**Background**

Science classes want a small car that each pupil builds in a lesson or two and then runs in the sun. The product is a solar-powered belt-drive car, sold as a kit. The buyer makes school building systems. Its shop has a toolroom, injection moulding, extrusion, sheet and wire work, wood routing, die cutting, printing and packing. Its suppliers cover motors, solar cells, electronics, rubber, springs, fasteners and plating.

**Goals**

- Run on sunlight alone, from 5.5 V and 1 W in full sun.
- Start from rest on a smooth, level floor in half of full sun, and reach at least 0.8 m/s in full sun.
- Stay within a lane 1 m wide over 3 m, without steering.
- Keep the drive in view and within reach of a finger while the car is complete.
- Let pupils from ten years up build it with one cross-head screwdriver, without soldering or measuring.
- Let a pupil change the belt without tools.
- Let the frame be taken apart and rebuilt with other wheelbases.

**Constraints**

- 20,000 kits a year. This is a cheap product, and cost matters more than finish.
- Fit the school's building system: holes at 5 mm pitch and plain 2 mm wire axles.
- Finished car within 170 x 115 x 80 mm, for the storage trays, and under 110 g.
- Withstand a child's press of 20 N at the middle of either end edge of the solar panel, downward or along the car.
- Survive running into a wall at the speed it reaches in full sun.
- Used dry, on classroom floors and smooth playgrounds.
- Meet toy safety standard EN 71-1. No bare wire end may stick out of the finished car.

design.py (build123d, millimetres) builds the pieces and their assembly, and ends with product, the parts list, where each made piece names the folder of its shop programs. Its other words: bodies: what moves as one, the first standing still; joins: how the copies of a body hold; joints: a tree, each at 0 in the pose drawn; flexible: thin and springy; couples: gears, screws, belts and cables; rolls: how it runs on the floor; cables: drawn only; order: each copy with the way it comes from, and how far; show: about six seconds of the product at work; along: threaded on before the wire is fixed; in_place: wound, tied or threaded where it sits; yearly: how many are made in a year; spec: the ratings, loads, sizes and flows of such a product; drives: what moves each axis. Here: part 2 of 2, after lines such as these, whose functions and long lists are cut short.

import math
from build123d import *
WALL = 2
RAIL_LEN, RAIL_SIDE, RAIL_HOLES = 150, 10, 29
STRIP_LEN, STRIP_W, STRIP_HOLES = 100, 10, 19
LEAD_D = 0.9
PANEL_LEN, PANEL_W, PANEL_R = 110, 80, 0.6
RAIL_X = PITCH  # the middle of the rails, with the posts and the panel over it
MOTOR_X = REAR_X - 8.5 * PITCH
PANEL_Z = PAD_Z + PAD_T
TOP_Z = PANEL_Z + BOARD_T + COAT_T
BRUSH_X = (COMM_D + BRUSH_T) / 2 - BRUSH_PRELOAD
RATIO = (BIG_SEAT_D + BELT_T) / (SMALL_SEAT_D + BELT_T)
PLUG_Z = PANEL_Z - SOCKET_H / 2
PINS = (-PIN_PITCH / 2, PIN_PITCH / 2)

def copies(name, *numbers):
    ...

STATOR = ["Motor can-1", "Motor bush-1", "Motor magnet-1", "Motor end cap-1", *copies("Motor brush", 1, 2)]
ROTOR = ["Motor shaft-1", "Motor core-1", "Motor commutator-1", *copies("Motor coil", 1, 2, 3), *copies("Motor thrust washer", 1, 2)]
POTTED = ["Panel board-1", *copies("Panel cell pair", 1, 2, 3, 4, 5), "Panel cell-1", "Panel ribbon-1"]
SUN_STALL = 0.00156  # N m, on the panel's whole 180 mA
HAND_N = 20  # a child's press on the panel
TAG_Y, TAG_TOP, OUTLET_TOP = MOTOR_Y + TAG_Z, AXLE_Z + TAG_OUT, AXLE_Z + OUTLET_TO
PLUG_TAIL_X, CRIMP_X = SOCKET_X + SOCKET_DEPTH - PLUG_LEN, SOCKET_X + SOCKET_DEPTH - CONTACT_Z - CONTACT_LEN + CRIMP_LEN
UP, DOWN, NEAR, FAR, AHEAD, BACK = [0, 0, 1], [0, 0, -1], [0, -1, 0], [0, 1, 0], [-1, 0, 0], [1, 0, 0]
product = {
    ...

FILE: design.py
    # Supply: one rail, from the panel, 5.5 V and 180 mA in full sun; the cells limit the current.
    # Motor: straight on that rail, plus by the red lead and minus by the black one (0.08 mm2, 1 A), through the keyed plug (2 A).
    # The leads come with the motor: soldered to its tags, gripped in its outlet, and crimped in the plug's two contacts.
    "cables": [
        {"d": LEAD_D, "finish": "#d02c3c plastic", "through": [
            *[["frame", [MOTOR_X + BRUSH_X, TAG_Y, z], UP] for z in (TAG_TOP, OUTLET_TOP)],
            ["frame", [-8.3, -20, 43], [-0.45, -0.15, 1]],
            ["frame", [-14, -20, 54.5], [-0.5, 0.1, 1]],
            ["frame", [-27, -13, 63.5], [-1, 0.4, 0.2]],
            ["frame", [PLUG_TAIL_X, -7.4, PLUG_Z + 1], AHEAD],
            ["frame", [PLUG_TAIL_X - 3.2, -4.2, PLUG_Z + 0.5], [0, 1, -0.1]],
            *[["frame", [x, PINS[0], PLUG_Z], BACK] for x in (PLUG_TAIL_X, CRIMP_X)]]},
        {"d": LEAD_D, "finish": "black plastic", "through": [
            *[["frame", [MOTOR_X - BRUSH_X, TAG_Y, z], UP] for z in (TAG_TOP, OUTLET_TOP)],
            ["frame", [-9.4, -18.4, 37.7], [-0.1, -1, 1]],
            ["frame", [-9.4, -20.6, 38.6], [0.1, -1, 0]],
            ["frame", [-6.5, -26.5, 38.5], [0.8, -0.8, 0.2]],
            ["frame", [0.5, -29.8, 42], [1, -0.2, 0.9]],
            ["frame", [2.3, -30, 47], [-0.2, 0, 1]],
            ["frame", [-0.3, -28, 54], [-0.3, 0.7, 1]],
            ["frame", [-4.5, -17, 59], [-0.8, 1, 0.3]],
            ["frame", [-27, -11, 61.5], [-1, 0.1, 0.15]],
            ["frame", [PLUG_TAIL_X, -9, PLUG_Z + 1], [-1, 0, 0.2]],
            ["frame", [PLUG_TAIL_X - 5, -4, PLUG_Z + 1.5], [0, 1, -0.1]],
            *[["frame", [x, PINS[1], PLUG_Z], BACK] for x in (PLUG_TAIL_X, CRIMP_X)]]},
    ],
    "order": [
        {"put": ["Rail-1"]},
        {"put": ["Post-1"], "from": UP, "travel": 10},
        {"put": ["Post screw-1"], "from": DOWN, "travel": 20},
        {"group": "drive", "steps": [
            {"put": ["Motor holder-1"]},
            {"put": STATOR + ROTOR, "from": NEAR, "travel": 30},
            {"put": ["Motor pulley-1"], "from": FAR, "travel": 10}]},
        {"put": ["@drive"], "from": FAR, "travel": 15},
        {"put": copies("Screw", 7, 8), "from": NEAR, "travel": 20},
        # The frame is closed one joint at a time, before any axle goes in
        {"put": ["Rear strip-1"], "from": UP, "travel": 10},
        {"put": copies("Screw", 3, 5), "from": UP, "travel": 15},
        {"group": "far side", "steps": [
            {"put": ["Rail-2"]},
            {"put": ["Post-2"], "from": UP, "travel": 10},
            {"put": ["Post screw-2"], "from": DOWN, "travel": 20}]},
        {"put": ["@far side"], "from": DOWN, "travel": 10},
        {"put": copies("Screw", 4, 6), "from": UP, "travel": 15},
        {"put": ["Front strip-1"], "from": UP, "travel": 10},
        {"put": copies("Screw", 1, 2), "from": UP, "travel": 15},
        # Each axle goes in until its near sleeve meets the rail. That sleeve's place only centres the axle, and may be 2 off.
        {"group": "idle axle", "steps": [
            {"put": ["Front axle-1"]},
            {"put": ["Sleeve-1"], "from": NEAR, "travel": 25},
            {"put": ["Wheel-1"], "from": NEAR, "travel": 15}]},
        {"put": ["@idle axle"], "from": NEAR, "travel": 80},
        {"group": "driven axle", "steps": [
            {"put": ["Rear axle-1"]},
            {"put": ["Sleeve-3"], "from": NEAR, "travel": 25},
            {"put": ["Wheel-3"], "from": NEAR, "travel": 15}]},
        # One hand holds the pulley with its hub on the far rail; the other pushes the axle through it, by the wheel
        {"put": ["Axle pulley-1"], "from": UP, "travel": 30},
        {"put": ["Belt-1"], "in_place": "wound"},  # a closed band, laid over both pulleys before the axle passes through it
        {"put": ["@driven axle"], "from": NEAR, "travel": 80},
        # The far sleeves are pushed home on a seat's fork, which is then drawn out and leaves the end play
        {"put": copies("Sleeve", 2, 4), "from": FAR, "travel": 35},
        {"put": copies("Wheel", 2, 4), "from": FAR, "travel": 15},
        {"put": copies("Panel seat", 1, 2), "from": UP, "travel": 10},
        {"put": copies("Post screw", 3, 4), "from": UP, "travel": 20},
        {"put": copies("Pad", 1, 2), "from": UP, "travel": 10},
        {"put": [*POTTED, "Panel coat-1", "Panel socket-1", *copies("Panel terminal", 1, 2)], "from": UP, "travel": 20},
        {"put": ["Plug-1", *copies("Plug contact", 1, 2)], "from": AHEAD, "travel": 15},
    ],
    "show": [{"move": {"rear axle": 720}, "seconds": 6, "steady": True}],
    "spec": {"size": [RAIL_LEN, STRIP_LEN, TOP_Z], "grams": 95, "volts": 5.5, "watts": 1,
             "loads": [{"joint": "rear axle", "newton_metres": SUN_STALL * RATIO},  # held in full sun
                       {"on": "Panel board-1", "newtons": HAND_N, "way": DOWN, "at": [RAIL_X + PANEL_LEN / 2 - WALL, 0, PANEL_Z]},
                       {"on": "Panel board-1", "newtons": HAND_N, "way": [1, 0, 0], "at": [RAIL_X - PANEL_LEN / 2, 0, PANEL_Z]}]},
}
